People furnishing a rented flat or a second bedroom want a three-door wardrobe with a full-length mirror on one door. It should arrive assembled, because many buyers won't build a flat pack, and two people must get it upstairs. The style is white with framed, shaker-pattern doors and a wood-look top. It stands in a heated bedroom, at 30 to 65% humidity, against a masonry wall. Children may climb on it, so it must be fixed to that wall over whatever skirting is there.

We expect to sell 1,000 a year at about €500, which leaves €220 for works cost.

We are a panel-furniture factory with a spray line, presses, routers, saws, edge banders, drilling jigs and a sheet-metal corner. We buy timber, board, glass, plastics, tube and hardware from trade suppliers. The router takes work up to 1,250 mm long, and the jig drills leave a pointed bottom in blind holes.

| Need | Target or limit |
|---|---|
| Width | 1,250 mm at most |
| Depth from wall, with handles | 650 mm at most |
| Ceiling it is stood up under | 2,300 mm |
| Heaviest item carried in | 55 kg |
| Usable hanging rail | 850 mm or more, 1,350 mm clear below |
| Rail load | 40 kg/m, sag 3 mm at most |
| Inside depth for hangers | 450 mm or more |
| High shelf | 200 mm clear above; 22 kg/m, first sag 3 mm at most |
| Floor of wardrobe | 36 kg/m, sag 3 mm at most |
| Mirror | 1,500 mm high or more; broken glass stays held |
| Doors | Open 85° or more, in any order, without touching; stay shut unaided |
| Skirting | 0 to 25 mm thick, any height |
| Each wall fixing | 270 N forward pull |
| Before fixing | Stands empty with all doors open |
| Safety | EN 14749 |

---

**What the brief comes down to**

The hard demands are the 55 kg carrying limit, long boards that must not sag, and tall doors that the router can't take. The loads are 40 kg/m on the rail, 22 kg/m on the shelf, 36 kg/m on the floor panel and 270 N at each wall fixing.

**1. Two cabinets, not one**

One box for all three doors, with a partition, needs about 65 kg of board. Without the partition, its shelf would span 1,074 mm and sag about 9 mm. Both fail.

I split it into a double, 731 mm wide, and a single, 365 mm wide. Without doors they weigh about 45 and 34 kg. The price is a fourth side, about 12 kg of board. Four M6 bolts through 10 mm spacers join them on site. The tops overhang 2 mm at each end, so 6 mm still parts them.

**2. Sizes from clothes and ceiling**

- Doors are 364 mm wide. The width limit would allow about 410 mm, but that lengthens the shelf and adds weight.
- Sides are 500 mm deep. From door to back there is 504 mm, or 499 mm at the knob's screw head. Deeper sides would only add board.
- The height is 1,960 mm. A cabinet 531 mm deep tilts up through √(1,960² + 531²) = 2,031 mm.
- The rail's underside is 1,474 mm above the floor panel, and the shelf has 264 mm above it, or 204 mm where the wall bracket's leg hangs down at the rear. A shelf 25 mm higher would leave only 179 mm there, 21 mm too little.

**3. Boards that carry the load**

Sides, shelves, floors and plinths are 16 mm MDF, bought faced in white. Painting raw board would add spraying and sanding to every panel, which the cost target doesn't favour.

The wide shelf is 699 × 500 mm, with I = 500 × 16³/12 = 171,000 mm⁴. Under about 150 N, and with E taken as 2,500 MPa, it sags 5 × 150 × 699³/(384 × 2,500 × 171,000) = 1.6 mm. Its own weight adds 0.4 mm. A 12 mm board would sag 3.7 mm under the load alone.

The floor panel is the same piece, propped front and rear by 87 mm high plinths. Each is five times as stiff as the panel.

The rail is plated steel oval tube, 30 × 15 × 1 mm. The long one is 691 mm. With I = 7,060 mm⁴ it sags 0.8 mm under 271 N, at 50 MPa. It lies in open-topped sockets and lifts out.

**4. Joints that suit pointed drills**

Cams pull shelves and floors against the sides. Their seats are 12.5 mm deep in 16 mm board, so they must be flat-bottomed. The shelves fit the router, so the seats go there.

A top would need cam seats in the sides, which are 1,932 mm long and too long for the router. A drilled seat with its 4.5 mm point would reach 17 mm and break through. So each top is glued on eight dowels. The top is 25 mm MDF faced in oak effect, with its lower front edge rounded to 10 mm, and stands 4.5 mm proud of the doors.

A 3 mm back, nailed at 150 mm or less, keeps each cabinet square.

**5. A tall framed door without a long router**

Routing the pattern from one 18 mm board is the obvious way, but the door is 1,845 mm high. A painted frame-and-panel door needs jointed corners and a spray finish.

I build the core from a sawn 12 mm slab and a 6 mm frame, pinned and glued. The cup seats go right through the slab, so drill points don't matter, and the frame closes them. One skin of 0.4 mm PVC film covers the face, edges and glue lines. The frame's outer edges slope, to ease the film round.

The slab's holes are symmetric top to bottom, so one door serves both hands and all three cores are alike.

**6. The mirror in the frame**

The frame leaves a field 6 mm deep, so 2 mm of foam tape and 4 mm of glass lie flush. The mirror is 200 × 1,697 mm, bought with a safety backing. Its 33 N stands on two setting blocks.

MDF moves about 0.05% for each 1% of moisture it takes up, which is 0.9 mm over the door's height. From 30 to 65% humidity it takes up roughly 3%, so about 2.8 mm. A rigid bond would turn this into bow; foam shears instead. The gap above the glass is only 2 mm, so the mirror must be fitted near mid-range and the foam proved at both ends. Some bow will remain, to be tested.

**7. Hinges and neighbouring doors**

Each door has four sprung cup hinges at 544 mm pitch, which also hold the long door flat. The mirror door, about 11.4 kg, pulls the top hinge with only 112 N × 175/1,632 = 12 N if the outer two carry it alone.

The mirror door swings into the single door's path. A 95° hinge stops it in time; a wider-opening hinge risks a clash. I estimate about 6 mm of clearance. All twelve hinges are alike, so none can be mixed up. Two buffers on each door meet the edges of floor and shelf.

**8. Holding it to the wall**

An L-bracket screwed tight to the wall would suit one skirting only. Here a 30 mm stand-off passes through the back to the wall, and a slotted steel bracket under the top slides up to it.

The bracket is 50 × 3 mm. At 270 N its bend carries 270 × 38.5/(50 × 3²/6) = 139 MPa, against a yield of 235. With no skirting, the screws into the top are only about 17.6 mm from the bracket's pivot, so they share 270 × 38.5/17.6 = 590 N.

The slots run the way of the pull, so only clamping holds the bracket. At a friction of 0.2 on both its faces that takes 270/(2 × 0.2) = 675 N, which two screws in MDF may not keep up. A third screw, through a round hole once the bracket is set, must lock it; it isn't in the model yet.

**Making it at 1,000 a year**

- Sides, plinths, backs, slabs: panel saw, then drilling jig. They stay plain rectangles.
- Shelves: saw, router for the cam seats, jig for the end holes.
- Tops: saw and router, with all holes in the underside.
- Stiles: ripped and bevelled on the saw. Door rails: sawn, then bevelled on the router.
- Film: formed hot over the core, trimmed at the back.
- Hanging rails: ready-plated tube, sawn.
- Brackets: laser cut, bent once, zinc plated.
- Bought: mirror, hinges, knobs, rail sockets, cams, dowels, glides, edge band, screws. 3,000 knobs and 4,000 sockets don't pay for dies.

**From flat boards to the bedroom**

1. Band the edges. Fit cam bolts, dowels, sockets, hinge plates and glides to the flat sides.
2. Put floor, shelf and plinths on one side, add the other side, and turn the cams.
3. Glue on the top, match the diagonals, nail the back and drop in the rail.
4. Pin and glue each door core, sand it and press on the film. Fit mirror, knob, buffers and hinges.
5. On site, bolt the cabinets together. Drill the wall through the holes in the backs, then fit plugs, stand-offs, brackets and wall screws, and last the third bracket screws, once they are designed in.
6. Slide the doors onto their plates and set the gaps.

**Check against the brief**

| Target | Verdict |
|---|---|
| Width | Met: 1,110 mm |
| Depth | Met: 576 mm with a high 25 mm skirting |
| Standing up | Met: 2,031 mm |
| Heaviest item | Met: about 45 kg |
| Arriving assembled | Only in part: two built cabinets and three doors still need joining, fixing and hanging. Delivery must include this work, or the factory must accept that the buyer does it |
| Rail | Met: 976 mm between sockets, 1,474 mm clear |
| Rail sag | Met: 0.8 mm on the long rail |
| Inside depth | Met: 499 mm |
| Shelf | Clear height met: 204 mm under the wall bracket, 264 mm elsewhere. Sag met: 2.0 mm with its own weight |
| Floor sag | Met by the plinths: unpropped, load and own weight give 2.6 + 0.4 = 3.0 mm, right at the limit, and the two add ten times the panel's stiffness |
| Mirror | Height met: 1,697 mm; safety backing to be tested |
| Doors | 95° met; clearance and closing to be tested |
| Skirting | Met: slots and stand-off cover 0 to 25 mm, with the screws 23.6 to 48.6 mm from the bracket's corner in slots centred from 20 to 50 |
| Wall fixing | Open: the bracket's bend is met at 139 MPa, but its hold needs the third screw; screws, their grip in the slots, plugs and the top's glued joints to be tested |
| Standing empty | Met by estimate: 27 kg of doors, 435 mm forward, move the 106 kg total's centre 111 mm; the front glides are at 230 mm |
| EN 14749 | To be tested |
| Works cost | Not costed; served by faced board, film, one door core and stock fittings. Parts and labour must be priced against €220 before release |

The weak spots aren't agreed yet. The first stays open until the wall fixing is locked and proved; the others are for the factory to accept or refuse:

- Unfixed with its doors open, the wardrobe tips at only about 7°, so the wall fixing is essential.
- The wide shelf will creep, perhaps to two or three times its first sag, and more if damp or overloaded.
- The mirror is narrow: it shows a strip of the viewer about 400 mm wide.
- The glued tops can't be taken off again.

design.py (build123d, millimetres) builds the pieces and their assembly, and ends with product, the parts list, where each made piece names the folder of its shop programs. Its other words: bodies: what moves as one, the first standing still; joins: how the copies of a body hold; joints: a tree, each at 0 in the pose drawn; holds_by: the pair that keeps a setting, or hand, or load; stops: copies that meet at the end of a range; order: each copy with the way it comes from, and how far; show: about six seconds of the product at work; carries: the load of its use; yearly: how many are made in a year; spec: the ratings, loads, sizes and flows of such a product.

FILE: design.py
"""Three-door shaker wardrobe: a double and a single cabinet side by side, with a mirror on the middle door."""
from math import ceil, radians, tan

from build123d import *


# Carcasses
HEIGHT = 1960
DEPTH = 500  # of the sides
BOARD = 16
BAND, TOP_BAND = 1, 0.5  # edge band on the front edges of sides and shelves, and round the tops
FRONT_Y = -DEPTH / 2 - BAND
DOOR_W, DOOR_GAP = 364, 3
WIDE, NARROW = 2 * DOOR_W + DOOR_GAP, DOOR_W + 1
CABINET_GAP = 10
WIDTH = WIDE + CABINET_GAP + NARROW
TOP_T, TOP_END = 25, 2  # thickness; overhang past the sides
TOP_FRONT = 27  # overhang past the side boards
TOP_NOSE = 10  # round under its front edge
TOP_Z = HEIGHT - TOP_T
FLOOR_Z, SHELF_Z = 98, 1663  # middles of the boards
GLIDE_D, GLIDE_H, GLIDE_Y = 14, 3, 230
PLINTH_H = FLOOR_Z - BOARD / 2 - GLIDE_H
PLINTH_Z = GLIDE_H + PLINTH_H / 2
PLINTH_SET = 3  # behind the sides' edges
PLINTH_Y = DEPTH / 2 - PLINTH_SET - BOARD / 2
BACK_T, BACK_INSET, NAIL_PITCH = 3, 1, 150
BACK_TOP = HEIGHT - 4

# Joints, on the cabinet maker's 32 mm system
SYSTEM = 32
CAM_D, CAM_H, CAM_BORE, CAM_SET = 15, 12, 12.5, 34  # 15 mm cam with a 34 mm bolt
CAM_Y, CAM_TURN = 200, 95  # place; turn from open to tight
BOLT_HOLE, BOLT_DEPTH = 5, 12
DOWEL_D, DOWEL_L, DOWEL_IN = 8, 30, 10  # length in a board's face
DOWEL_Y = CAM_Y - SYSTEM
FACE_DEPTH, END_DEPTH = DOWEL_IN + 0.5, DOWEL_L - DOWEL_IN + 1.5
SCREW_D, PILOT_D, CLEAR_D, PILOT_DEPTH, TOP_PILOT_DEPTH = 3.5, 2.5, 4, 12.5, 20  # 3.5 chipboard screws
TOP_DOWELS, TOP_DOWEL_PITCH = 4, 4 * SYSTEM  # a top is glued on these at each end, as no machine here bores a flat cam seat in a side
TOP_DOWEL_DEPTH = DOWEL_L / 2 + 1  # in both boards
LINK_Y, LINK_Z = 150, (300, 1780)  # bolts between the cabinets
LINK_BOLT_HOLE, LINK_NUT_HOLE = 7, 8.2  # M6 connector bolt and sleeve nut

# Wall restraint for a pull of 270 N. A stand-off passes through the back to the wall, and the slotted bracket slides up to it.
BRACKET_W, BRACKET_LEG, BRACKET_T, BRACKET_R = 50, 60, 3, 3  # width, legs, sheet, corners
BRACKET_SLOT_AT, BRACKET_PITCH, WALL_HOLE_AT, WALL_HOLE = 35, 24, 40, 5.5  # slots and wall screw, from its corner
STANDOFF, SPACER_D, BACK_HOLE = 30, 20, 22
SKIRTING = 15  # as set
PLUG_D, PLUG_L, WALL_SCREW_D, WALL_SCREW_L = 8, 40, 5, 70  # for a masonry wall
BRACKET_Y = DEPTH / 2 + SKIRTING - STANDOFF

# Doors: an MDF core under one skin of vacuum-pressed film. The core is too long for the router, so its frame is pinned
# and glued on a sawn slab instead of being cut from the solid, and its corners stay square
DOOR_H, DOOR_DROP = 1845, 2  # height; gap under the top
DOOR_Z = TOP_Z - DOOR_DROP - DOOR_H / 2
SLAB_T, FRAME_T = 12, 6
FILM_SHEET, FILM = 0.4, 0.5  # as bought, and with its glue
DOOR_T = SLAB_T + FRAME_T + FILM
CORE_W, CORE_H = DOOR_W - 2 * FILM, DOOR_H - 2 * FILM
STILE_W, RAIL_W, BEVEL = 79, 71, 2  # the bevels edge the field and meet in V-grooves
EDGE_SLOPE = 30  # the door's softened edge is sawn to a slope, not rounded
FIELD_W, FIELD_H = CORE_W - 2 * STILE_W, CORE_H - 2 * RAIL_W
FRAME_PIN_D, FRAME_PIN_L, FRAME_PIN_IN, FRAME_PIN_GRIP = 3, 10, 2.5, 0.05  # locating pins; length in the frame; tight in the slab
STILE_PIN_PITCH, RAIL_PIN_PITCH, FRAME_HOLE_DEPTH = 1200, 140, 3
MIRROR_PLAY, MIRROR_BEVEL = 2, 3
MIRROR_W, MIRROR_H = FIELD_W - 2 * (FILM + MIRROR_PLAY), FIELD_H - 2 * (FILM + MIRROR_PLAY)
MIRROR_T = 4
TAPE_W, TAPE_L, TAPE_T = 19, 1650, FRAME_T - MIRROR_T  # foam tape lets the door move behind the glass, which lies flush
BLOCK_L, BLOCK_W, TAPE_PITCH = 30, 4, 140  # the glass stands on a setting block under each tape
BUFFER_D, BUFFER_H, BUFFER_X = 10, 3, DOOR_W - 25  # its height is the gap behind the doors
KNOB_D = 35
KNOB_X = DOOR_W - FILM - STILE_W / 2
KNOB_H, KNOB_RIM, KNOB_WALL, STEM_D = 25, 15, 2.5, 12
THREAD_D, THREAD_L, KNOB_HOLE = 4, 14, 5  # M4 knob screw
WASHER_T, LOCK_T = 1, 0.9  # a large and a spring washer under its head

# Slide-on concealed hinge with a 35 mm cup, full overlay, bored 21.5 from the door's edge; its links are drawn as one pin
HINGES, HINGE_PITCH = 4, 17 * SYSTEM
OPEN = 95  # at this stop the mirror stays 6 clear of the right door's sweep
CUP_D, CUP_DEPTH, CUP_FLANGE_T = 35, 11.5, 1.2
CUP_AT, CUP_SCREW_AT, CUP_SCREW_PITCH = 5.5, 11.5, 48  # from the side's inner face
PLATE_SET, PLATE_T, HINGE_HOLE = 37, 2, 4.2  # plate screws behind the side's front edge
PLATE_X = PLATE_SET + BUFFER_H
RIB_L, RIB_W, RIB_Z, FORK_T, LOCK_X = 38, 10, 6, 1.5, PLATE_X + 12  # the arm slides over the plate's rib, under its locking screw
PIN_X, PIN_Z = -8.6, -9.2

# Hanging rail, 30 x 15 oval tube, and its sockets
TUBE_H, TUBE_W, TUBE_WALL, TUBE_Z, TUBE_PLAY = 30, 15, 1, 1595, 1
SOCKET_T, SOCKET_WALL, SOCKET_RIM, SOCKET_DEEP, SOCKET_LIP, SOCKET_PLAY = 3, 2.4, 1.5, 11, 8, 0.6
PEG_D, PEG_L, PEG_UP = 5, 8, 12

BOTH = (-1, 1)
ABOVE, BELOW = (Align.CENTER, Align.CENTER, Align.MIN), (Align.CENTER, Align.CENTER, Align.MAX)
FLIP = Rot(180, 0, 0)
HINGE_YS = [(k - (HINGES - 1) / 2) * HINGE_PITCH for k in range(HINGES)]
SOCKET_SCREWS = [(0, PEG_UP + s * SYSTEM / 2) for s in BOTH]
# Places on a side's inner face: from the middle of its depth, and above the floor
CAM_SPOTS = [(s * CAM_Y, z) for z in (FLOOR_Z, SHELF_Z) for s in BOTH]
DOWEL_SPOTS = [(s * DOWEL_Y, z) for z in (FLOOR_Z, SHELF_Z) for s in BOTH]
DOWEL_SPOTS += [(s * PLINTH_Y, PLINTH_Z + t * SYSTEM / 2) for s in BOTH for t in BOTH]
LINK_SPOTS = [(s * LINK_Y, z) for z in LINK_Z for s in BOTH]
TOP_DOWEL_YS = [(k - (TOP_DOWELS - 1) / 2) * TOP_DOWEL_PITCH for k in range(TOP_DOWELS)]
# Places on a door, from the middle of its hinged edge
CUP_SCREW_SPOTS = [(BOARD + CUP_SCREW_AT, y + s * CUP_SCREW_PITCH / 2) for y in HINGE_YS for s in BOTH]
STILES = [Pos(FILM, 0, SLAB_T), Location((DOOR_W - FILM, 0, SLAB_T), 180)]
RAILS = [Location((DOOR_W / 2, s * CORE_H / 2, SLAB_T), 90 + 90 * s) for s in BOTH]
STILE_PINS = [Pos(STILE_W / 2, s * STILE_PIN_PITCH / 2) for s in BOTH]
RAIL_PINS = [Pos(s * RAIL_PIN_PITCH / 2, RAIL_W / 2) for s in BOTH]
FRAME_PINS = [stile * pin for stile in STILES for pin in STILE_PINS] + [rail * pin for rail in RAILS for pin in RAIL_PINS]


def ends(length, z=0):
    """The two end faces of a board that lies along x."""
    return [Plane((s * length / 2, 0, z), (0, 1, 0), (s, 0, 0)) for s in BOTH]


# Made pieces

def make_side(front=0, link_hole=0):
    """Inner face on z = 0, y up. front: the way along x to the edge that carries a door."""
    with BuildPart() as side:
        with Locations((0, (TOP_Z + GLIDE_H) / 2)):
            Box(DEPTH, TOP_Z - GLIDE_H, BOARD, align=BELOW)
        with Locations(*DOWEL_SPOTS):
            Hole(DOWEL_D / 2, FACE_DEPTH)
        with Locations(*CAM_SPOTS, (0, TUBE_Z + PEG_UP)):
            Hole(BOLT_HOLE / 2, BOLT_DEPTH)
        with Locations((0, TUBE_Z)), Locations(*SOCKET_SCREWS):
            Hole(PILOT_D / 2, PILOT_DEPTH)
        with Locations(Location((0, TOP_Z, -BOARD / 2), (-90, 0, 0))), Locations(*[(y, 0) for y in TOP_DOWEL_YS]):
            Hole(DOWEL_D / 2, TOP_DOWEL_DEPTH)
        if front:
            with Locations(*[(-front * (FRONT_Y + PLATE_SET), DOOR_Z + y) for y in HINGE_YS]), GridLocations(0, SYSTEM, 1, 2):
                Hole(PILOT_D / 2, PILOT_DEPTH)
        if link_hole:
            with Locations(*LINK_SPOTS):
                Hole(link_hole / 2)
    return side.part


def make_left_side():
    return make_side(-1)


def make_inner_hinge_side():
    return make_side(1, LINK_BOLT_HOLE)


def make_inner_plain_side():
    return make_side(0, LINK_NUT_HOLE)


def make_right_side():
    return make_side(1)


def make_shelf(width):
    """High shelf and floor panel, with the cam seats in the underside."""
    length = width - 2 * BOARD
    with BuildPart() as shelf:
        Box(length, DEPTH, BOARD)
        with Locations(Plane.YX.offset(BOARD / 2)), GridLocations(2 * CAM_Y, length - 2 * CAM_SET, 2, 2):
            Hole(CAM_D / 2, CAM_BORE)
        with Locations(*ends(length)):
            with GridLocations(2 * CAM_Y, 0, 2, 1):
                Hole(DOWEL_D / 2, CAM_SET)
            with GridLocations(2 * DOWEL_Y, 0, 2, 1):
                Hole(DOWEL_D / 2, END_DEPTH)
    return shelf.part


def make_wide_shelf():
    return make_shelf(WIDE)


def make_narrow_shelf():
    return make_shelf(NARROW)


def make_plinth(width):
    """Front plinth and rear base rail."""
    length = width - 2 * BOARD
    with BuildPart() as plinth:
        Box(length, BOARD, PLINTH_H)
        with Locations(*ends(length)), GridLocations(0, SYSTEM, 1, 2):
            Hole(DOWEL_D / 2, END_DEPTH)
    return plinth.part


def make_wide_plinth():
    return make_plinth(WIDE)


def make_narrow_plinth():
    return make_plinth(NARROW)


def top_form(width, band):
    """A top less the thickness of its band, underside on z = 0."""
    with BuildPart() as form:
        with Locations((0, (band - TOP_FRONT) / 2)):
            Box(width + 2 * (TOP_END - band), DEPTH + TOP_FRONT - band, TOP_T, align=ABOVE)
        fillet(form.edges().group_by(Axis.Z)[0].sort_by(Axis.Y)[0], TOP_NOSE)
    return form.part


def make_top(width):
    with BuildPart() as top:
        add(top_form(width, TOP_BAND))
        with Locations(FLIP):
            with GridLocations(width - BOARD, TOP_DOWEL_PITCH, 2, TOP_DOWELS):
                Hole(DOWEL_D / 2, TOP_DOWEL_DEPTH)
            with Locations((0, BRACKET_SLOT_AT - BRACKET_Y)), GridLocations(BRACKET_PITCH, 0, 2, 1):
                Hole(PILOT_D / 2, TOP_PILOT_DEPTH)
    return top.part


def make_wide_top():
    return make_top(WIDE)


def make_narrow_top():
    return make_top(NARROW)


def make_back(width):
    """Inner face on z = 0, y up; the hole passes the stand-off."""
    foot = FLOOR_Z - BOARD / 2
    with BuildPart() as back:
        with Locations((0, (BACK_TOP + foot) / 2)):
            Box(width - 2 * BACK_INSET, BACK_TOP - foot, BACK_T, align=BELOW)
        with Locations((0, TOP_Z - WALL_HOLE_AT)):
            Hole(BACK_HOLE / 2)
    return back.part


def make_wide_back():
    return make_back(WIDE)


def make_narrow_back():
    return make_back(NARROW)


def make_door_slab():
    """Back face on z = 0, the door's hinged edge on x = 0. Turned end for end it serves the other hand."""
    with BuildPart() as slab:
        with Locations((DOOR_W / 2, 0)):
            Box(CORE_W, CORE_H, SLAB_T, align=ABOVE)
        with Locations(*[(BOARD + CUP_AT, y) for y in HINGE_YS]):  # seats for 35 mm hinge cups; the stile is their floor
            Hole(CUP_D / 2)
        with Locations(*CUP_SCREW_SPOTS):
            Hole(PILOT_D / 2)
        with Locations(*FRAME_PINS):
            Hole((FRAME_PIN_D - FRAME_PIN_GRIP) / 2, FRAME_PIN_L - FRAME_PIN_IN)
        with Locations((KNOB_X, 0)):
            Hole(KNOB_HOLE / 2)
    return slab.part


def stile_blank():
    """Glued face on z = 0, outer edge on x = 0."""
    with BuildPart() as stile:
        Box(STILE_W, CORE_H, FRAME_T, align=(Align.MIN, Align.CENTER, Align.MIN))
        chamfer(stile.edges().group_by(Axis.Z)[-1].sort_by(Axis.X)[-1], BEVEL)
        split(bisect_by=Plane(Rot(0, EDGE_SLOPE - 90, 0)), keep=Keep.BOTTOM)
        for s in BOTH:
            split(bisect_by=Plane(Location((0, s * CORE_H / 2, 0), (s * (EDGE_SLOPE - 90), 0, 0))), keep=Keep.BOTTOM)
    return stile.part


def rail_blank():
    """Glued face on z = 0, outer edge on y = 0."""
    with BuildPart() as rail:
        with Locations((0, RAIL_W / 2)):
            Box(FIELD_W, RAIL_W, FRAME_T, align=ABOVE)
        chamfer(rail.edges().group_by(Axis.Z)[-1].sort_by(Axis.Y)[1:], BEVEL)
        split(bisect_by=Plane(Rot(90 - EDGE_SLOPE, 0, 0)), keep=Keep.BOTTOM)
    return rail.part


def make_hinge_stile():
    with BuildPart() as stile:
        add(stile_blank())
        with Locations(*[pin * FLIP for pin in STILE_PINS]):
            Hole(FRAME_PIN_D / 2, FRAME_HOLE_DEPTH)
        with Locations(*[Pos(x - FILM, y) * FLIP for x, y in CUP_SCREW_SPOTS]):
            Hole(PILOT_D / 2, FRAME_HOLE_DEPTH)
    return stile.part


def make_knob_stile():
    with BuildPart() as stile:
        add(stile_blank())
        with Locations(*[pin * FLIP for pin in STILE_PINS]):
            Hole(FRAME_PIN_D / 2, FRAME_HOLE_DEPTH)
        with Locations((STILE_W / 2, 0)):
            Hole(KNOB_HOLE / 2)
    return stile.part


def make_door_rail():
    with BuildPart() as rail:
        add(rail_blank())
        with Locations(*[pin * FLIP for pin in RAIL_PINS]):
            Hole(FRAME_PIN_D / 2, FRAME_HOLE_DEPTH)
    return rail.part


def door_core():
    """Slab and frame as glued up, without their holes."""
    with BuildPart() as core:
        with Locations((DOOR_W / 2, 0)):
            Box(CORE_W, CORE_H, SLAB_T, align=ABOVE)
        add([place * stile_blank() for place in STILES] + [place * rail_blank() for place in RAILS])
    return core.part


def make_door_film():
    """Covers the face and all four edges in one skin; the back is the slab's own white facing."""
    with BuildPart() as film:
        add(door_core())
        offset(amount=FILM, openings=film.faces().sort_by(Axis.Z)[0], kind=Kind.INTERSECTION)
        with Locations((KNOB_X, 0)):
            Hole(KNOB_HOLE / 2)
    return film.part


def tube_length(width):
    return width - 2 * (BOARD + SOCKET_T + TUBE_PLAY)


def make_hanging_rail(width):
    with BuildPart() as tube:
        with BuildSketch(Plane.YZ):
            SlotOverall(TUBE_H, TUBE_W, rotation=90)
            SlotOverall(TUBE_H - 2 * TUBE_WALL, TUBE_W - 2 * TUBE_WALL, rotation=90, mode=Mode.SUBTRACT)
        extrude(amount=tube_length(width) / 2, both=True)
    return tube.part


def make_long_hanging_rail():
    return make_hanging_rail(WIDE)


def make_short_hanging_rail():
    return make_hanging_rail(NARROW)


def make_wall_bracket():
    """The leg on z = 0 is screwed under the top; the leg on y = 0 takes the wall screw."""
    with BuildPart() as bracket:
        with BuildSketch(Plane.YZ) as section:
            Rectangle(BRACKET_LEG, BRACKET_T, align=Align.MIN)
            Rectangle(BRACKET_T, BRACKET_LEG, align=Align.MIN)
            fillet(section.vertices().sort_by_distance((BRACKET_T, BRACKET_T))[0], BRACKET_T)
            fillet(section.vertices().sort_by_distance((0, 0))[0], 2 * BRACKET_T)
        extrude(amount=BRACKET_W / 2, both=True)
        fillet(bracket.edges().filter_by(Axis.Z).group_by(Axis.Y)[-1] + bracket.edges().filter_by(Axis.Y).group_by(Axis.Z)[-1], BRACKET_R)
        with BuildSketch(), Locations((0, BRACKET_SLOT_AT)), GridLocations(BRACKET_PITCH, 0, 2, 1):
            SlotCenterToCenter(STANDOFF, CLEAR_D, rotation=90)
        extrude(amount=BRACKET_T, mode=Mode.SUBTRACT)
        with Locations(Plane.XZ), Locations((0, WALL_HOLE_AT)):
            Hole(WALL_HOLE / 2)
    return bracket.part


# Bought parts: threads, ribs and cross recesses are left plain

def turned(*outline):
    """A round part from its half outline, (radius, z)."""
    with BuildPart() as part:
        with BuildSketch(Plane.XZ):
            Polygon(*outline, align=None)
        revolve(axis=Axis.Z)
    return part.part


def make_edging(length):
    """Glued face on z = 0, its length along y; trimmed to soft edges."""
    with BuildPart() as band:
        Box(BOARD, length, BAND, align=ABOVE)
        fillet(band.edges().group_by(Axis.Z)[-1].filter_by(Axis.Y), 0.8 * BAND)
    return band.part


def make_top_edging(width):
    """Runs along both ends and round the nose."""
    with BuildPart() as band:
        add(top_form(width, 0))
        add(top_form(width, TOP_BAND), mode=Mode.SUBTRACT)
    return band.part


def make_mirror():
    with BuildPart() as glass:
        Box(MIRROR_W, MIRROR_H, MIRROR_T, align=ABOVE)
        face = glass.faces().sort_by(Axis.Z)[-1]
        chamfer(face.edges(), MIRROR_BEVEL, MIRROR_T / 4, reference=face)
    return glass.part


def make_pad(width, length, thickness):
    with BuildPart() as pad:
        Box(width, length, thickness, align=ABOVE)
    return pad.part


def make_knob():
    """A domed shell on a tapped stem; the foot stands on z = 0."""
    rim, crown = (KNOB_D - KNOB_WALL) / 2, KNOB_H - KNOB_WALL / 2
    with BuildPart() as knob:
        with BuildSketch(Plane.XZ) as section:
            with BuildLine(mode=Mode.PRIVATE):
                dome = ThreePointArc((-rim, KNOB_RIM), (0, crown), (rim, KNOB_RIM))
            SlotArc(dome, KNOB_WALL)  # hollow back
            Polygon((0, 0), (STEM_D / 2, 0), (STEM_D / 2 + 1, crown - 1), (0, crown), align=None)
            split(bisect_by=Plane.YZ)
            fillet(section.vertices().sort_by_distance((STEM_D / 2, crown - KNOB_WALL))[0], 1)
        revolve(axis=Axis.Z)
        Cylinder(THREAD_D / 2, THREAD_L, align=ABOVE, mode=Mode.SUBTRACT)
    return knob.part


def make_rail_socket():
    """Open-topped cup for 30 x 15 oval tube, pegged in a 5 mm system hole. Back on z = 0, y up, the tube's axis at the origin."""
    seat = TUBE_W + SOCKET_PLAY
    length = 2 * PEG_UP + TUBE_H
    with BuildPart() as socket:
        with BuildSketch(), Locations((0, PEG_UP)):
            SlotOverall(length + 2 * (SOCKET_WALL + SOCKET_RIM), seat + 2 * (SOCKET_WALL + SOCKET_RIM), rotation=90)
        extrude(amount=SOCKET_T)
        with BuildSketch(Plane.XY.offset(SOCKET_T)):
            with Locations((0, PEG_UP)):
                SlotOverall(length + 2 * SOCKET_WALL, seat + 2 * SOCKET_WALL, rotation=90)
                SlotOverall(length, seat, rotation=90, mode=Mode.SUBTRACT)
            split(bisect_by=Plane.XZ.offset(-SOCKET_LIP))
        extrude(amount=SOCKET_DEEP)
        with Locations((0, PEG_UP)):
            Cylinder(PEG_D / 2 - 0.05, PEG_L, align=BELOW)
        with Locations((0, 0, SOCKET_T)), Locations(*SOCKET_SCREWS):
            CounterSinkHole(CLEAR_D / 2, SCREW_D, SOCKET_T, counter_sink_angle=90)
    return socket.part


def make_hinge_plate():
    """Seat on z = 0, the door's back on x = 0, the cabinet along +x."""
    with BuildPart() as plate:
        with BuildSketch(), Locations((PLATE_X, 0)):
            SlotOverall(SYSTEM + 14, 14, rotation=90)
            Rectangle(RIB_L, 16)
        extrude(amount=PLATE_T)
        with Locations((PLATE_X, 0, PLATE_T)):
            Box(RIB_L, RIB_W, RIB_Z - PLATE_T, align=ABOVE)
            with GridLocations(0, SYSTEM, 1, 2):
                CounterSinkHole(HINGE_HOLE / 2, SCREW_D, counter_sink_angle=90)
        with Locations((LOCK_X, 0)):  # tapped for the locking screw
            Hole(THREAD_D / 2)
    return plate.part

def make_hinge_arm():
    neck = PIN_Z + 11
    with BuildPart() as arm:
        with Locations((PLATE_X - 3, 0, PLATE_T)):
            Box(46, 13, 10, align=ABOVE)
        fillet(arm.edges().filter_by(Axis.X).group_by(Axis.Z)[-1], 1.5)
        with Locations((PLATE_X, 0, RIB_Z)):  # channel over the rib
            Box(RIB_L + 4, RIB_W + 0.2, RIB_Z, align=BELOW, mode=Mode.SUBTRACT)
        with Locations((LOCK_X + 3, 0, RIB_Z + FORK_T)):  # forked tail
            Box(20, 13, 10, align=ABOVE, mode=Mode.SUBTRACT)
            Box(14, HINGE_HOLE, FORK_T, align=BELOW, mode=Mode.SUBTRACT)
        with Locations((PLATE_X - 17, 0, 12)):  # screw that sets the door sideways
            Cylinder(3.2, 1.6)
            Box(5, 1, 1.6, mode=Mode.SUBTRACT)
        with BuildSketch(Plane.XZ):
            Polygon((PIN_X - 2.1, neck), (3, neck), (PLATE_X - 25, 5), (PLATE_X - 25, 12), (5, neck + 5), (PIN_X - 2.1, neck + 5), align=None)
            with Locations((PIN_X - 0.6, PIN_Z + 6)):  # meets the cup's rim at full opening
                Rectangle(3, 12)
            with Locations((PIN_X, PIN_Z)):
                Circle(1.5)
                Circle(1.03, mode=Mode.SUBTRACT)
        extrude(amount=3.8, both=True)
    return arm.part

def make_hinge_cup():
    with BuildPart() as cup:
        with BuildSketch(Plane.YZ):
            with Locations((0, CUP_AT)):
                Circle(CUP_D / 2 + CUP_FLANGE_T)
            with Locations((0, CUP_SCREW_AT)):
                SlotOverall(CUP_SCREW_PITCH + 14, 13)
                with GridLocations(CUP_SCREW_PITCH, 0, 2, 1):
                    Circle(HINGE_HOLE / 2, mode=Mode.SUBTRACT)
        extrude(amount=CUP_FLANGE_T)
        with Locations(Location((CUP_FLANGE_T, 0, CUP_AT), (0, 90, 0))):
            Cylinder(CUP_D / 2, CUP_DEPTH + CUP_FLANGE_T, align=BELOW)
            Cylinder(CUP_D / 2 - 0.6, CUP_DEPTH + 0.7, align=BELOW, mode=Mode.SUBTRACT)
        with Locations(Location((PIN_X, 0, PIN_Z), (90, 0, 0))):
            Cylinder(1, 14.8)
    return cup.part


def make_cam():
    """Driver face on z = 0, mouth along +x; the off-centre track draws the bolt's head in."""
    with BuildPart() as cam:
        Cylinder(CAM_D / 2, CAM_H, align=BELOW)
        with Locations((1.1, 0, -3)):
            Cylinder(5, CAM_H, align=BELOW, mode=Mode.SUBTRACT)
        with BuildSketch(Plane.XZ), Locations((6.75, -BOARD / 2)):  # slot for the neck
            Rectangle(7.5, 4.6)
        revolve(axis=Axis.Z, revolution_arc=200, mode=Mode.SUBTRACT)
        with Locations((CAM_D / 2, 0, -BOARD / 2)):  # mouth, open below
            Cylinder(3.7, CAM_D, rotation=(0, 90, 0), mode=Mode.SUBTRACT)
            Box(CAM_D, 7.4, CAM_H, align=BELOW, mode=Mode.SUBTRACT)
        Box(7.5, 1.3, 4.4, mode=Mode.SUBTRACT)
        Box(1.3, 7.5, 4.4, mode=Mode.SUBTRACT)
    return cam.part


def make_cam_bolt():
    return turned((0, -11), (2.2, -11), (3.1, -9), (3.1, 0), (3.75, 0), (3.75, 1.5), (3, 1.5), (3, 24.9), (2, 25.9),
                  (2, 29.9), (3.4, 30.4), (3.4, 31.6), (2.6, 32.4), (0, 32.4))


def make_dowel():
    with BuildPart() as dowel:
        Cylinder(DOWEL_D / 2, DOWEL_L)
        chamfer(dowel.edges().filter_by(GeomType.CIRCLE), 1)
        with PolarLocations(DOWEL_D / 2, 16, start_angle=180 / 16):  # glue flutes
            Cylinder(0.4, DOWEL_L, mode=Mode.SUBTRACT)
    return dowel.part


def make_wood_screw(length):
    r = SCREW_D / 2
    return turned((0, -length), (0.15, -length), (r, 4.2 - length), (r, -r), (SCREW_D, 0), (0, 0))


def make_pan_screw(d, length):
    return turned((0, -length), (0.38 * d, -length), (d / 2, 0.5 - length), (d / 2, 0), (d, 0), (d, 0.35 * d), (0.6 * d, 0.75 * d), (0, 0.75 * d))


def make_nail():
    return turned((0, -24.4), (0.7, -22.2), (0.7, 0), (1.6, 0), (1.6, 0.6), (0, 0.6))


def make_glide():
    """The nail's head lies in the recess."""
    r = GLIDE_D / 2
    return turned((0.7, 0), (r, 0), (r, GLIDE_H - 1), (r - 1, GLIDE_H), (2, GLIDE_H), (2, GLIDE_H / 2), (0.7, GLIDE_H / 2))


def make_buffer():
    return turned((0, -BUFFER_H), (BUFFER_D / 2 - 0.8, -BUFFER_H), (BUFFER_D / 2, 0), (0, 0))


def make_ring(bore, outside, height):
    return turned((bore / 2, 0), (outside / 2, 0), (outside / 2, height), (bore / 2, height))


def make_frame_pin():
    r = FRAME_PIN_D / 2
    return turned((0, 0), (r - 0.3, 0), (r, 0.3), (r, FRAME_PIN_L - 0.3), (r - 0.3, FRAME_PIN_L), (0, FRAME_PIN_L))


def make_lock_washer():
    """As pressed flat."""
    with BuildPart() as washer:
        add(make_ring(4.6, 7.6, LOCK_T))
        with Locations(Location((3.8, 0, LOCK_T / 2), (30, 0, 0))):  # slanting split
            Box(3.8, 0.3, 4 * LOCK_T, mode=Mode.SUBTRACT)
    return washer.part


def with_key_socket(head, top, depth):
    with BuildPart() as part:
        add(head)
        with BuildSketch(Plane.XY.offset(top)):
            RegularPolygon(2, 6, major_radius=False)
        extrude(amount=-depth, mode=Mode.SUBTRACT)
    return part.part


def make_link_bolt():
    return with_key_socket(turned((0, -35), (2.4, -35), (3, -34.4), (3, -5), (2.65, -5), (2.65, 0),
                                  (7.25, 0), (7.25, 1.1), (5.65, 2), (0, 2)), 2, 2.6)


def make_sleeve_nut():
    return with_key_socket(turned((0, -3), (3, -3), (3, -15), (4, -15), (4, 0), (8.5, 0), (8.5, 1), (7.5, 2), (0, 2)), 2, 4)


# Where things stand. A hand of 1 is a left side or a door hinged on its left.
LEFT, RIGHT = -WIDTH / 2, WIDTH / 2
WIDE_X, NARROW_X = LEFT + WIDE / 2, RIGHT - NARROW / 2
CABINETS = [(WIDE_X, WIDE), (NARROW_X, NARROW)]
SIDE_HANDS, DOOR_HANDS = (1, -1, 1, -1), (1, -1, -1)
SIDES = [Plane((x + hand * BOARD, 0, 0), (0, hand, 0), (hand, 0, 0)).location
         for x, hand in zip((LEFT, LEFT + WIDE, RIGHT - NARROW, RIGHT), SIDE_HANDS)]
DOORS = [Plane((x, FRONT_Y - BUFFER_H, DOOR_Z), (hand, 0, 0), (0, -1, 0)).location
         for x, hand in zip((LEFT, LEFT + WIDE, RIGHT), DOOR_HANDS)]
HINGE_PLACES = [door * Location((BOARD, y, 0), (0, 90, 0)) for door in DOORS for y in HINGE_YS]
KNOB_BACKS = [door * Pos(KNOB_X, 0) * FLIP for door in DOORS]
CAM_PLACES = [side * Plane((x, y - BOARD / 2, CAM_SET), (0, 0, -1), (0, -1, 0)).location for side in SIDES for x, y in CAM_SPOTS]
DOWEL_PLACES = [Pos(x, y, DOWEL_L / 2 - DOWEL_IN) for x, y in DOWEL_SPOTS] + [Location((y, TOP_Z, -BOARD / 2), (90, 0, 0)) for y in TOP_DOWEL_YS]
GLIDE_PLACES = [side * Location((s * GLIDE_Y, GLIDE_H, -BOARD / 2), (90, 0, 0)) for side in SIDES for s in BOTH]
BRACKET_PLACES = [Pos(x, BRACKET_Y, TOP_Z) * FLIP for x, _ in CABINETS]
WALL_PLACES = [Location((x, BRACKET_Y + STANDOFF, TOP_Z - WALL_HOLE_AT), (90, 0, 0)) for x, _ in CABINETS]
SIDE_EDGES = [Location(((side * Pos(0, 0, -BOARD / 2)).position.X, -DEPTH / 2, (TOP_Z + GLIDE_H) / 2), (90, 0, 0)) for side in SIDES]
FIELD = DOORS[1] * Pos(DOOR_W / 2, 0, SLAB_T + FILM)  # of the mirror door, which hangs with its y downward


def spread(first, last):
    steps = ceil((last - first) / NAIL_PITCH)
    return [first + (last - first) * k / steps for k in range(steps + 1)]


def nail_places(x, width):
    """Down both sides, and across floor, shelf and top."""
    across = spread(x - (width - BOARD) / 2, x + (width - BOARD) / 2)
    spots = [(u, z) for u in (across[0], across[-1]) for z in spread(FLOOR_Z + BOARD, TOP_Z - 2 * BOARD)]
    spots += [(u, z) for u in across[1:-1] for z in (FLOOR_Z, SHELF_Z, TOP_Z + TOP_T / 2)]
    return [Location((u, DEPTH / 2 + BACK_T, z), (-90, 0, 0)) for u, z in spots]


if __name__ == "__main__":
    wide_shelf, narrow_shelf, wide_plinth, narrow_plinth = make_wide_shelf(), make_narrow_shelf(), make_wide_plinth(), make_narrow_plinth()
    slab, hinge_stile, knob_stile, rail, film = make_door_slab(), make_hinge_stile(), make_knob_stile(), make_door_rail(), make_door_film()
    knob, socket, bracket, frame_pin = make_knob(), make_rail_socket(), make_wall_bracket(), make_frame_pin()
    plate, arm, cup, arm_screw = make_hinge_plate(), make_hinge_arm(), make_hinge_cup(), make_pan_screw(THREAD_D, 6)
    side_edging, wide_edging, narrow_edging = make_edging(TOP_Z - GLIDE_H), make_edging(WIDE - 2 * BOARD), make_edging(NARROW - 2 * BOARD)
    tape, block = make_pad(TAPE_W, TAPE_L, TAPE_T), make_pad(BLOCK_L, MIRROR_PLAY, BLOCK_W)
    cam, cam_bolt, dowel, nail, glide, buffer = make_cam(), make_cam_bolt(), make_dowel(), make_nail(), make_glide(), make_buffer()
    short_screw, cup_screw, wall_screw = make_wood_screw(15), make_pan_screw(SCREW_D, 16), make_pan_screw(WALL_SCREW_D, WALL_SCREW_L)
    knob_screw, bracket_screw = make_pan_screw(THREAD_D, 30), make_pan_screw(SCREW_D, 22)
    link_bolt, sleeve_nut, spacer = make_link_bolt(), make_sleeve_nut(), make_ring(6.4, SPACER_D, CABINET_GAP)
    standoff, plug = make_ring(6.4, SPACER_D, STANDOFF), make_ring(WALL_SCREW_D, PLUG_D, PLUG_L)
    washer, lock_washer = make_ring(4.3, 12, WASHER_T), make_lock_washer()
    assembly = Compound(children=[
        SIDES[0] * make_left_side(),  # Left side-1
        SIDES[1] * make_inner_hinge_side(),  # Inner hinge side-1
        SIDES[2] * make_inner_plain_side(),  # Inner plain side-1
        SIDES[3] * make_right_side(),  # Right side-1
        Pos(WIDE_X, 0, TOP_Z) * make_wide_top(),  # Wide top-1
        Pos(NARROW_X, 0, TOP_Z) * make_narrow_top(),  # Narrow top-1
        *[Pos(WIDE_X, 0, z) * wide_shelf for z in (FLOOR_Z, SHELF_Z)],  # Wide shelf
        *[Pos(NARROW_X, 0, z) * narrow_shelf for z in (FLOOR_Z, SHELF_Z)],  # Narrow shelf
        *[place * side_edging for place in SIDE_EDGES],  # Side edging
        *[Location((WIDE_X, -DEPTH / 2, z), (90, 0, 90)) * wide_edging for z in (FLOOR_Z, SHELF_Z)],  # Wide shelf edging
        *[Location((NARROW_X, -DEPTH / 2, z), (90, 0, 90)) * narrow_edging for z in (FLOOR_Z, SHELF_Z)],  # Narrow shelf edging
        Pos(WIDE_X, 0, TOP_Z) * make_top_edging(WIDE),  # Wide top edging-1
        Pos(NARROW_X, 0, TOP_Z) * make_top_edging(NARROW),  # Narrow top edging-1
        *[Pos(WIDE_X, s * PLINTH_Y, PLINTH_Z) * wide_plinth for s in BOTH],  # Wide plinth
        *[Pos(NARROW_X, s * PLINTH_Y, PLINTH_Z) * narrow_plinth for s in BOTH],  # Narrow plinth
        Location((WIDE_X, DEPTH / 2, 0), (90, 0, 0)) * make_wide_back(),  # Wide back-1
        Location((NARROW_X, DEPTH / 2, 0), (90, 0, 0)) * make_narrow_back(),  # Narrow back-1
        *[place * nail for cabinet in CABINETS for place in nail_places(*cabinet)],  # Back nail
        *[side * place * dowel for side in SIDES for place in DOWEL_PLACES],  # Dowel
        *[side * Pos(p) * cam_bolt for side in SIDES for p in CAM_SPOTS],  # Cam bolt
        *[place * Rot(0, 0, -CAM_TURN) * cam for place in CAM_PLACES],  # Cam
        *[place * glide for place in GLIDE_PLACES],  # Glide
        *[place * Pos(0, 0, GLIDE_H / 2) * nail for place in GLIDE_PLACES],  # Glide nail
        *[side * Pos(0, TUBE_Z) * socket for side in SIDES],  # Rail socket
        *[side * Pos(x, TUBE_Z + y, SOCKET_T) * short_screw for side in SIDES for x, y in SOCKET_SCREWS],  # Socket screw
        Pos(WIDE_X, 0, TUBE_Z) * make_long_hanging_rail(),  # Long hanging rail-1
        Pos(NARROW_X, 0, TUBE_Z) * make_short_hanging_rail(),  # Short hanging rail-1
        *[place * bracket for place in BRACKET_PLACES],  # Wall bracket
        *[place * Pos(s * BRACKET_PITCH / 2, BRACKET_SLOT_AT, BRACKET_T) * bracket_screw for place in BRACKET_PLACES for s in BOTH],  # Bracket screw
        *[place * standoff for place in WALL_PLACES],  # Stand-off
        *[place * Pos(0, 0, STANDOFF + BRACKET_T) * wall_screw for place in WALL_PLACES],  # Wall screw
        *[place * FLIP * plug for place in WALL_PLACES],  # Wall plug
        *[SIDES[1] * Pos(p) * link_bolt for p in LINK_SPOTS],  # Link bolt
        *[SIDES[2] * Pos(p) * sleeve_nut for p in LINK_SPOTS],  # Sleeve nut
        *[SIDES[1] * Pos(x, y, -BOARD - CABINET_GAP) * spacer for x, y in LINK_SPOTS],  # Spacer
        *[door * slab for door in DOORS],  # Door slab
        *[door * place * Pos(0, 0, FRAME_PIN_IN - FRAME_PIN_L) * frame_pin for door in DOORS for place in FRAME_PINS],  # Frame pin
        *[door * STILES[0] * hinge_stile for door in DOORS],  # Hinge stile
        *[door * STILES[1] * knob_stile for door in DOORS],  # Knob stile
        *[door * place * rail for door in DOORS for place in RAILS],  # Door rail
        *[door * film for door in DOORS],  # Door film
        *[FIELD * Pos(s * TAPE_PITCH / 2, 0) * tape for s in BOTH],  # Mirror tape
        *[FIELD * Pos(s * TAPE_PITCH / 2, (MIRROR_H + MIRROR_PLAY) / 2, TAPE_T / 2) * block for s in BOTH],  # Setting block
        FIELD * Pos(0, 0, TAPE_T) * make_mirror(),  # Mirror-1
        *[door * Pos(KNOB_X, 0, DOOR_T) * knob for door in DOORS],  # Knob
        *[place * washer for place in KNOB_BACKS],  # Knob washer
        *[place * Pos(0, 0, WASHER_T) * lock_washer for place in KNOB_BACKS],  # Lock washer
        *[place * Pos(0, 0, WASHER_T + LOCK_T) * knob_screw for place in KNOB_BACKS],  # Knob screw
        *[door * Pos(BUFFER_X, hand * (z - DOOR_Z)) * buffer for door, hand in zip(DOORS, DOOR_HANDS) for z in (FLOOR_Z, SHELF_Z)],  # Buffer
        *[place * plate for place in HINGE_PLACES],  # Hinge plate
        *[place * Pos(LOCK_X, 0, RIB_Z + FORK_T) * arm_screw for place in HINGE_PLACES],  # Arm screw
        *[place * arm for place in HINGE_PLACES],  # Hinge arm
        *[place * cup for place in HINGE_PLACES],  # Hinge cup
        *[place * Location((CUP_FLANGE_T, s * CUP_SCREW_PITCH / 2, CUP_SCREW_AT), (0, 90, 0)) * cup_screw for place in HINGE_PLACES for s in BOTH],  # Cup screw
        *[place * Pos(PLATE_X, s * SYSTEM / 2, PLATE_T) * short_screw for place in HINGE_PLACES for s in BOTH],  # Plate screw
    ])


# How it holds, moves and goes together

def copies(piece, each, k):
    """The copies of a piece that belong to side, door or cabinet k."""
    return [f"{piece}-{each * k + n + 1}" for n in range(each)]


def put(names, way, travel=60):
    return {"put": names, "from": way, "travel": travel}


def reach(names, way):
    """Brought in through the open front, and fitted from that way."""
    return {"put": names, "path": [tuple(100 * v for v in way), (0, -DEPTH, 0)]}


UP, DOWN, FRONT, REAR = (0, 0, 1), (0, 0, -1), (0, -1, 0), (0, 1, 0)
SIDE_NAMES = ["Left side-1", "Inner hinge side-1", "Inner plain side-1", "Right side-1"]
DOOR_NAMES = ["left door", "mirror door", "right door"]
SIZES = ["Wide", "Narrow"]
HANGING_RAILS = ["Long hanging rail-1", "Short hanging rail-1"]
NAILS = [f"Back nail-{n + 1}" for n in range(sum(len(nail_places(*cabinet)) for cabinet in CABINETS))]
WIDE_NAILS = len(nail_places(*CABINETS[0]))
HUNG = {0: 0, 1: 1, 3: 2}  # the door that a side carries
TAPES, BLOCKS = copies("Mirror tape", 2, 0), copies("Setting block", 2, 0)


def door_frame(k):
    return [f"Hinge stile-{k + 1}", f"Knob stile-{k + 1}", *copies("Door rail", 2, k)]


def knob_fixings(k):
    return [f"{piece}-{k + 1}" for piece in ("Knob washer", "Lock washer", "Knob screw")]


def door_body(k):
    return [f"Door slab-{k + 1}", *copies("Frame pin", len(FRAME_PINS), k), *door_frame(k), f"Door film-{k + 1}",
            *[*TAPES, *BLOCKS, "Mirror-1"] * (k == 1), f"Knob-{k + 1}", *knob_fixings(k), *copies("Buffer", 2, k),
            *copies("Hinge cup", HINGES, k), *copies("Cup screw", 2 * HINGES, k)]


def hinge_pairs(k):
    return list(zip(copies("Hinge arm", HINGES, k), copies("Hinge cup", HINGES, k)))


def dowel_joins(k):
    size = SIZES[k // 2]
    plinths = [f"{size} plinth-1", f"{size} plinth-2"][::SIDE_HANDS[k]]
    boards = [f"{size} shelf-1", f"{size} shelf-2", *plinths, *[f"{size} top-1"] * (TOP_DOWELS // 2)]
    return [[board, name, "glue"] for n, name in enumerate(copies("Dowel", len(DOWEL_PLACES), k)) for board in (SIDE_NAMES[k], boards[n // 2])]


def side_group(k):
    inward, dowels = (SIDE_HANDS[k], 0, 0), copies("Dowel", len(DOWEL_PLACES), k)
    plates = copies("Hinge plate", HINGES, HUNG[k]) if k in HUNG else []
    screws = copies("Plate screw", 2 * HINGES, HUNG[k]) + copies("Arm screw", HINGES, HUNG[k]) if k in HUNG else []
    return {"group": f"side {k + 1}", "steps": [
        {"put": [SIDE_NAMES[k]]}, put([f"Side edging-{k + 1}"], FRONT),
        put(copies("Cam bolt", 4, k) + dowels[:-TOP_DOWELS] + [f"Rail socket-{k + 1}"] + plates, inward),
        put(copies("Socket screw", 2, k) + screws, inward),
        put(dowels[-TOP_DOWELS:], UP), put(copies("Glide", 2, k), DOWN), put(copies("Glide nail", 2, k), DOWN)]}


def banded(board, n, way):
    """A board takes its edge band, then its place."""
    return [{"group": f"{board} {n}", "steps": [{"put": [f"{board}-{n}"]}, put([f"{board} edging-{n}"], FRONT, DEPTH + 60)]}, put([f"@{board} {n}"], way)]


def carcass_steps(c):
    size, left, right = SIZES[c], 2 * c, 2 * c + 1
    return [side_group(left), {"put": [f"@side {left + 1}"]},
            *banded(f"{size} shelf", 1, (1, 0, 0)), *banded(f"{size} shelf", 2, (1, 0, 0)), put(copies(f"{size} plinth", 2, 0), (1, 0, 0)),
            side_group(right), put([f"@side {right + 1}"], (1, 0, 0)),
            *[put([name], DOWN, 20) | {"turn": {"at": place.position, "axis": DOWN, "angle": CAM_TURN}}
              for name, place in zip(copies("Cam", 8, c), CAM_PLACES[8 * c:])],
            *banded(f"{size} top", 1, UP),
            put([f"{size} back-1"], REAR), put(NAILS[WIDE_NAILS:] if c else NAILS[:WIDE_NAILS], REAR),
            {"put": [HANGING_RAILS[c]], "path": [(0, 0, TUBE_H), (0, -DEPTH, 0)]}]


def wall_steps():
    """With the wardrobe in its place, the wall is drilled and plugged through the holes in the backs."""
    plugs, standoffs, screws = [put(copies(piece, 2, 0), FRONT, DEPTH + 80) for piece in ("Wall plug", "Stand-off", "Wall screw")]
    return [plugs, standoffs, reach(copies("Wall bracket", 2, 0), DOWN), reach(copies("Bracket screw", 4, 0), DOWN), screws]


def door_steps(k):
    mirror = [put(TAPES + BLOCKS, FRONT), put(["Mirror-1"], FRONT)]
    return [{"group": f"door {k + 1}", "steps": [
        {"put": [f"Door slab-{k + 1}"]}, put(copies("Frame pin", len(FRAME_PINS), k), FRONT),
        *[put([name], FRONT) for name in door_frame(k) + [f"Door film-{k + 1}", f"Knob-{k + 1}"]], *mirror * (k == 1),
        *[put([name], REAR) for name in knob_fixings(k)], put(copies("Buffer", 2, k), REAR),
        *[put(pair, REAR) for pair in hinge_pairs(k)],
        put(copies("Cup screw", 2 * HINGES, k), REAR)]},
        put([f"@door {k + 1}"], FRONT, 100)]


def bought(name, material, finish, grams, **more):
    return {"bought": name, "material": material, "finish": finish, "grams": grams, **more}


def thread(male, d, pitch, start, end, x=0):
    return [{"male": male, "d": d, "pitch": pitch, "from": (x, 0, start), "to": (x, 0, end)}]

WHITE = "#f4f4f2 plastic"
FACED = [*[name[:-2] for name in SIDE_NAMES], "Door slab", *[f"{size} {part}" for size in SIZES for part in ("shelf", "plinth", "back")]]
MADE = [*[(name, "MDF", WHITE) for name in FACED],  # board that comes faced with white melamine; slabs and backs on one side
        *[(f"{size} top", "MDF", "oak") for size in SIZES],  # board that comes faced with oak-effect melamine
        *[(name, "MDF", "MDF") for name in ("Hinge stile", "Knob stile", "Door rail")], ("Door film", "PVC", WHITE),
        ("Wall bracket", "mild steel S235", "zinc steel"),
        *[(name[:-2], "mild steel S235", "chrome") for name in HANGING_RAILS]]  # tube that comes plated
HINGE = f"concealed cup hinge 35 mm, slide-on, full overlay, self-closing, {OPEN} deg"
EDGING = f"edge band {BOARD} x {BAND}, white ABS, from the roll"

product = {
    "name": "Three-door shaker wardrobe with mirror",
    "yearly": 1000,
    "pieces": {
        **{name: {"folder": name.lower().replace(" ", "_"), "material": material, "finish": finish} for name, material, finish in MADE},
        "Side edging": bought(EDGING, "ABS", WHITE, 32),
        "Wide shelf edging": bought(EDGING, "ABS", WHITE, 12),

        "Narrow shelf edging": bought(EDGING, "ABS", WHITE, 6),
        **{f"{size} top edging": bought(f"edge band {TOP_BAND} thick, oak-effect ABS, from the roll", "ABS", "oak", grams) for size, grams in zip(SIZES, (25, 20))},
        "Mirror": bought(f"mirror glass {MIRROR_W:g} x {MIRROR_H:g} x {MIRROR_T}, bevelled, safety backed", "glass", "#dfe9eb mirror chrome", 3400),  # silvered from behind
        "Mirror tape": bought(f"double-sided foam mirror tape {TAPE_W} x {TAPE_T}", "foam", "white foam", 6),
        "Setting block": bought(f"self-adhesive glazing block {BLOCK_L} x {BLOCK_W} x {MIRROR_PLAY}", "rubber EPDM", "white rubber", 0.3),
        "Knob": bought(f"cabinet knob {KNOB_D} mm, M4, chrome-plated zinc", "zinc", "chrome", 32, threads=thread(False, THREAD_D, 0.7, 0, THREAD_L)),
        "Rail socket": bought(f"wardrobe rail end support for oval tube {TUBE_H} x {TUBE_W}", "zinc", "chrome", 33),
        "Hinge plate": bought("mounting plate for slide-on cup hinge", "mild steel", "nickel-plated steel", 18,
                              threads=thread(False, THREAD_D, 0.7, 0, RIB_Z, LOCK_X)),
        "Arm screw": {"bought": "ISO7045 M4x6"},  # comes in the plate
        "Hinge arm": bought(HINGE, "mild steel", "nickel-plated steel", 30),
        "Hinge cup": bought(HINGE, "mild steel", "nickel-plated steel", 19),
        "Frame pin": {"bought": f"ISO2338 {FRAME_PIN_D}x{FRAME_PIN_L}"},
        "Cam": bought("cabinet cam fitting 15 x 12, board 16, for bolt 24 or 34, zinc", "zinc", "zinc", 7.4),
        "Cam bolt": bought("cam connector bolt 34, wood thread, 5 mm hole, for 15 mm cam", "zinc steel", "zinc steel", 8.7, threads=thread(True, 6.2, -2.2, 0, -11)),
        "Dowel": bought("wood dowel 8 x 30, beech, fluted", "beech", "beech", 1),
        **{name: bought("nail 1.4 x 25, flat head 3.2, steel", "mild steel wire", "bright steel", 0.3) for name in ("Back nail", "Glide nail")},
        "Glide": bought("plastic furniture glide 14 x 3", "PA6", "white plastic", 0.5),
        "Buffer": bought(f"self-adhesive door buffer {BUFFER_D} x {BUFFER_H}", "polyurethane rubber", "clear", 0.2),
        "Link bolt": bought("furniture connector bolt M6 x 35, 4 mm hex socket, zinc steel", "zinc steel", "zinc steel", 8.1, threads=thread(True, 6, 1, -35, -5)),
        "Sleeve nut": bought("sleeve nut M6 x 15, flat head 17, hexagon socket 4, steel", "mild steel S235", "zinc steel", 6.9, threads=thread(False, 6, 1, -15, -3)),
        "Spacer": bought("nylon spacer 20 x 6.4 x 10", "PA6", "black plastic", 3.2),
        "Stand-off": bought("nylon spacer 20 x 6.4 x 30", "PA6", "white plastic", 9.6),
        "Wall screw": bought(f"pan-head wood screw {WALL_SCREW_D} x {WALL_SCREW_L}", "zinc steel", "zinc steel", 9, threads=thread(True, WALL_SCREW_D, -2.2, -25, -WALL_SCREW_L)),
        "Wall plug": bought(f"nylon wall plug {PLUG_D} x {PLUG_L}", "PA6", "grey plastic", 1.4, threads=thread(False, WALL_SCREW_D, -2.2, 0, PLUG_L)),
        **{name: {"bought": "WOOD 3.5x15"} for name in ("Plate screw", "Socket screw")},  # short enough to leave 3 of board over the tip
        "Cup screw": {"bought": "TAPPING 3.5x16"},  # a pan-head chipboard screw
        "Bracket screw": {"bought": "TAPPING 3.5x22"},  # a pan-head chipboard screw
        "Knob screw": {"bought": "ISO7045 M4x30"},
        "Knob washer": bought("large or penny washer ISO7093 M4, 12 x 1, zinc steel", "zinc steel", "zinc steel", 0.8),
        "Lock washer": bought("spring lock washer M4, DIN 127 B, 4.1 x 7.6 x 0.9", "spring steel", "zinc steel", 0.2),
    },
    "bodies": {"carcass": SIDE_NAMES, **{name: door_body(k) for k, name in enumerate(DOOR_NAMES)}},
    "joins": [*[join for k in range(4) for join in dowel_joins(k)],
              *[[side, f"Side edging-{k + 1}", "glue"] for k, side in enumerate(SIDE_NAMES)],
              *[[f"{size} {board}-{n}", f"{size} {board} edging-{n}", "glue"] for size in SIZES for board, n in (("shelf", 1), ("shelf", 2), ("top", 1))],
              *[[f"Door slab-{k + 1}", name, "glue"] for k in range(3) for name in door_frame(k) + copies("Buffer", 2, k)],
              *[[f"Door film-{k + 1}", name, "glue"] for k in range(3) for name in door_frame(k) + [f"Door slab-{k + 1}"]],
              *[["Door film-2", name, "glue"] for name in TAPES + BLOCKS], *[["Mirror-1", name, "glue"] for name in TAPES],
              *[[HANGING_RAILS[k // 2], f"Rail socket-{k + 1}", "rests"] for k in range(4)]],
    "joints": [{"name": name, "type": "hinge", "on": "carcass", "moves": name, "at": (HINGE_PLACES[HINGES * k] * Pos(PIN_X, 0, PIN_Z)).position,
                "axis": (0, 0, -DOOR_HANDS[k]), "range": [0, OPEN], "holds_by": hinge_pairs(k)[0]}
               for k, name in enumerate(DOOR_NAMES)],
    "stops": [{"joint": name, "at": at, "between": pair} for k, name in enumerate(DOOR_NAMES)
              for at, pair in ((0, [f"Buffer-{2 * k + 1}", f"{SIZES[k // 2]} shelf edging-1"]), (OPEN, hinge_pairs(k)[0]))],
    # Each cabinet is squared by its back. They are bolted together and to the wall on site, and the doors slide onto their plates.
    "order": [*carcass_steps(0), {"group": "single", "steps": carcass_steps(1)},
              reach(copies("Link bolt", 4, 0), (-1, 0, 0)), put(copies("Spacer", 4, 0), (1, 0, 0)),
              put(["@single"], (1, 0, 0)), reach(copies("Sleeve nut", 4, 0), (1, 0, 0)),
              *wall_steps(), *[step for k in range(3) for step in door_steps(k)]],
    "show": [{"move": {"left door": OPEN, "mirror door": OPEN}, "seconds": 1.8}, {"move": {"right door": OPEN}, "seconds": 1.3},
             {"move": {"right door": 0}, "seconds": 1.3}, {"move": {"left door": 0, "mirror door": 0}, "seconds": 1.7}],
    # 40 kg a metre of rail; shelf 1 is a floor panel, shelf 2 a high shelf
    "carries": [{"on": ["Long hanging rail-1"], "newtons": 275}, {"on": ["Short hanging rail-1"], "newtons": 130},
                {"on": ["Wide shelf-2"], "newtons": 150}, {"on": ["Narrow shelf-2"], "newtons": 75},
                {"on": ["Wide shelf-1"], "newtons": 250}, {"on": ["Narrow shelf-1"], "newtons": 120}],
    # It stands on its glides. The plugs sit in the wall and keep it from tipping, with up to 270 N at each bracket
    "spec": {"size": [WIDTH + 2 * TOP_END, None, HEIGHT], "grams": 106000,
             "loads": [{"on": f"Wall bracket-{c + 1}", "newtons": 270, "way": REAR, "at": (place * Pos(0, 0, STANDOFF)).position} for c, place in enumerate(WALL_PLACES)]},
}
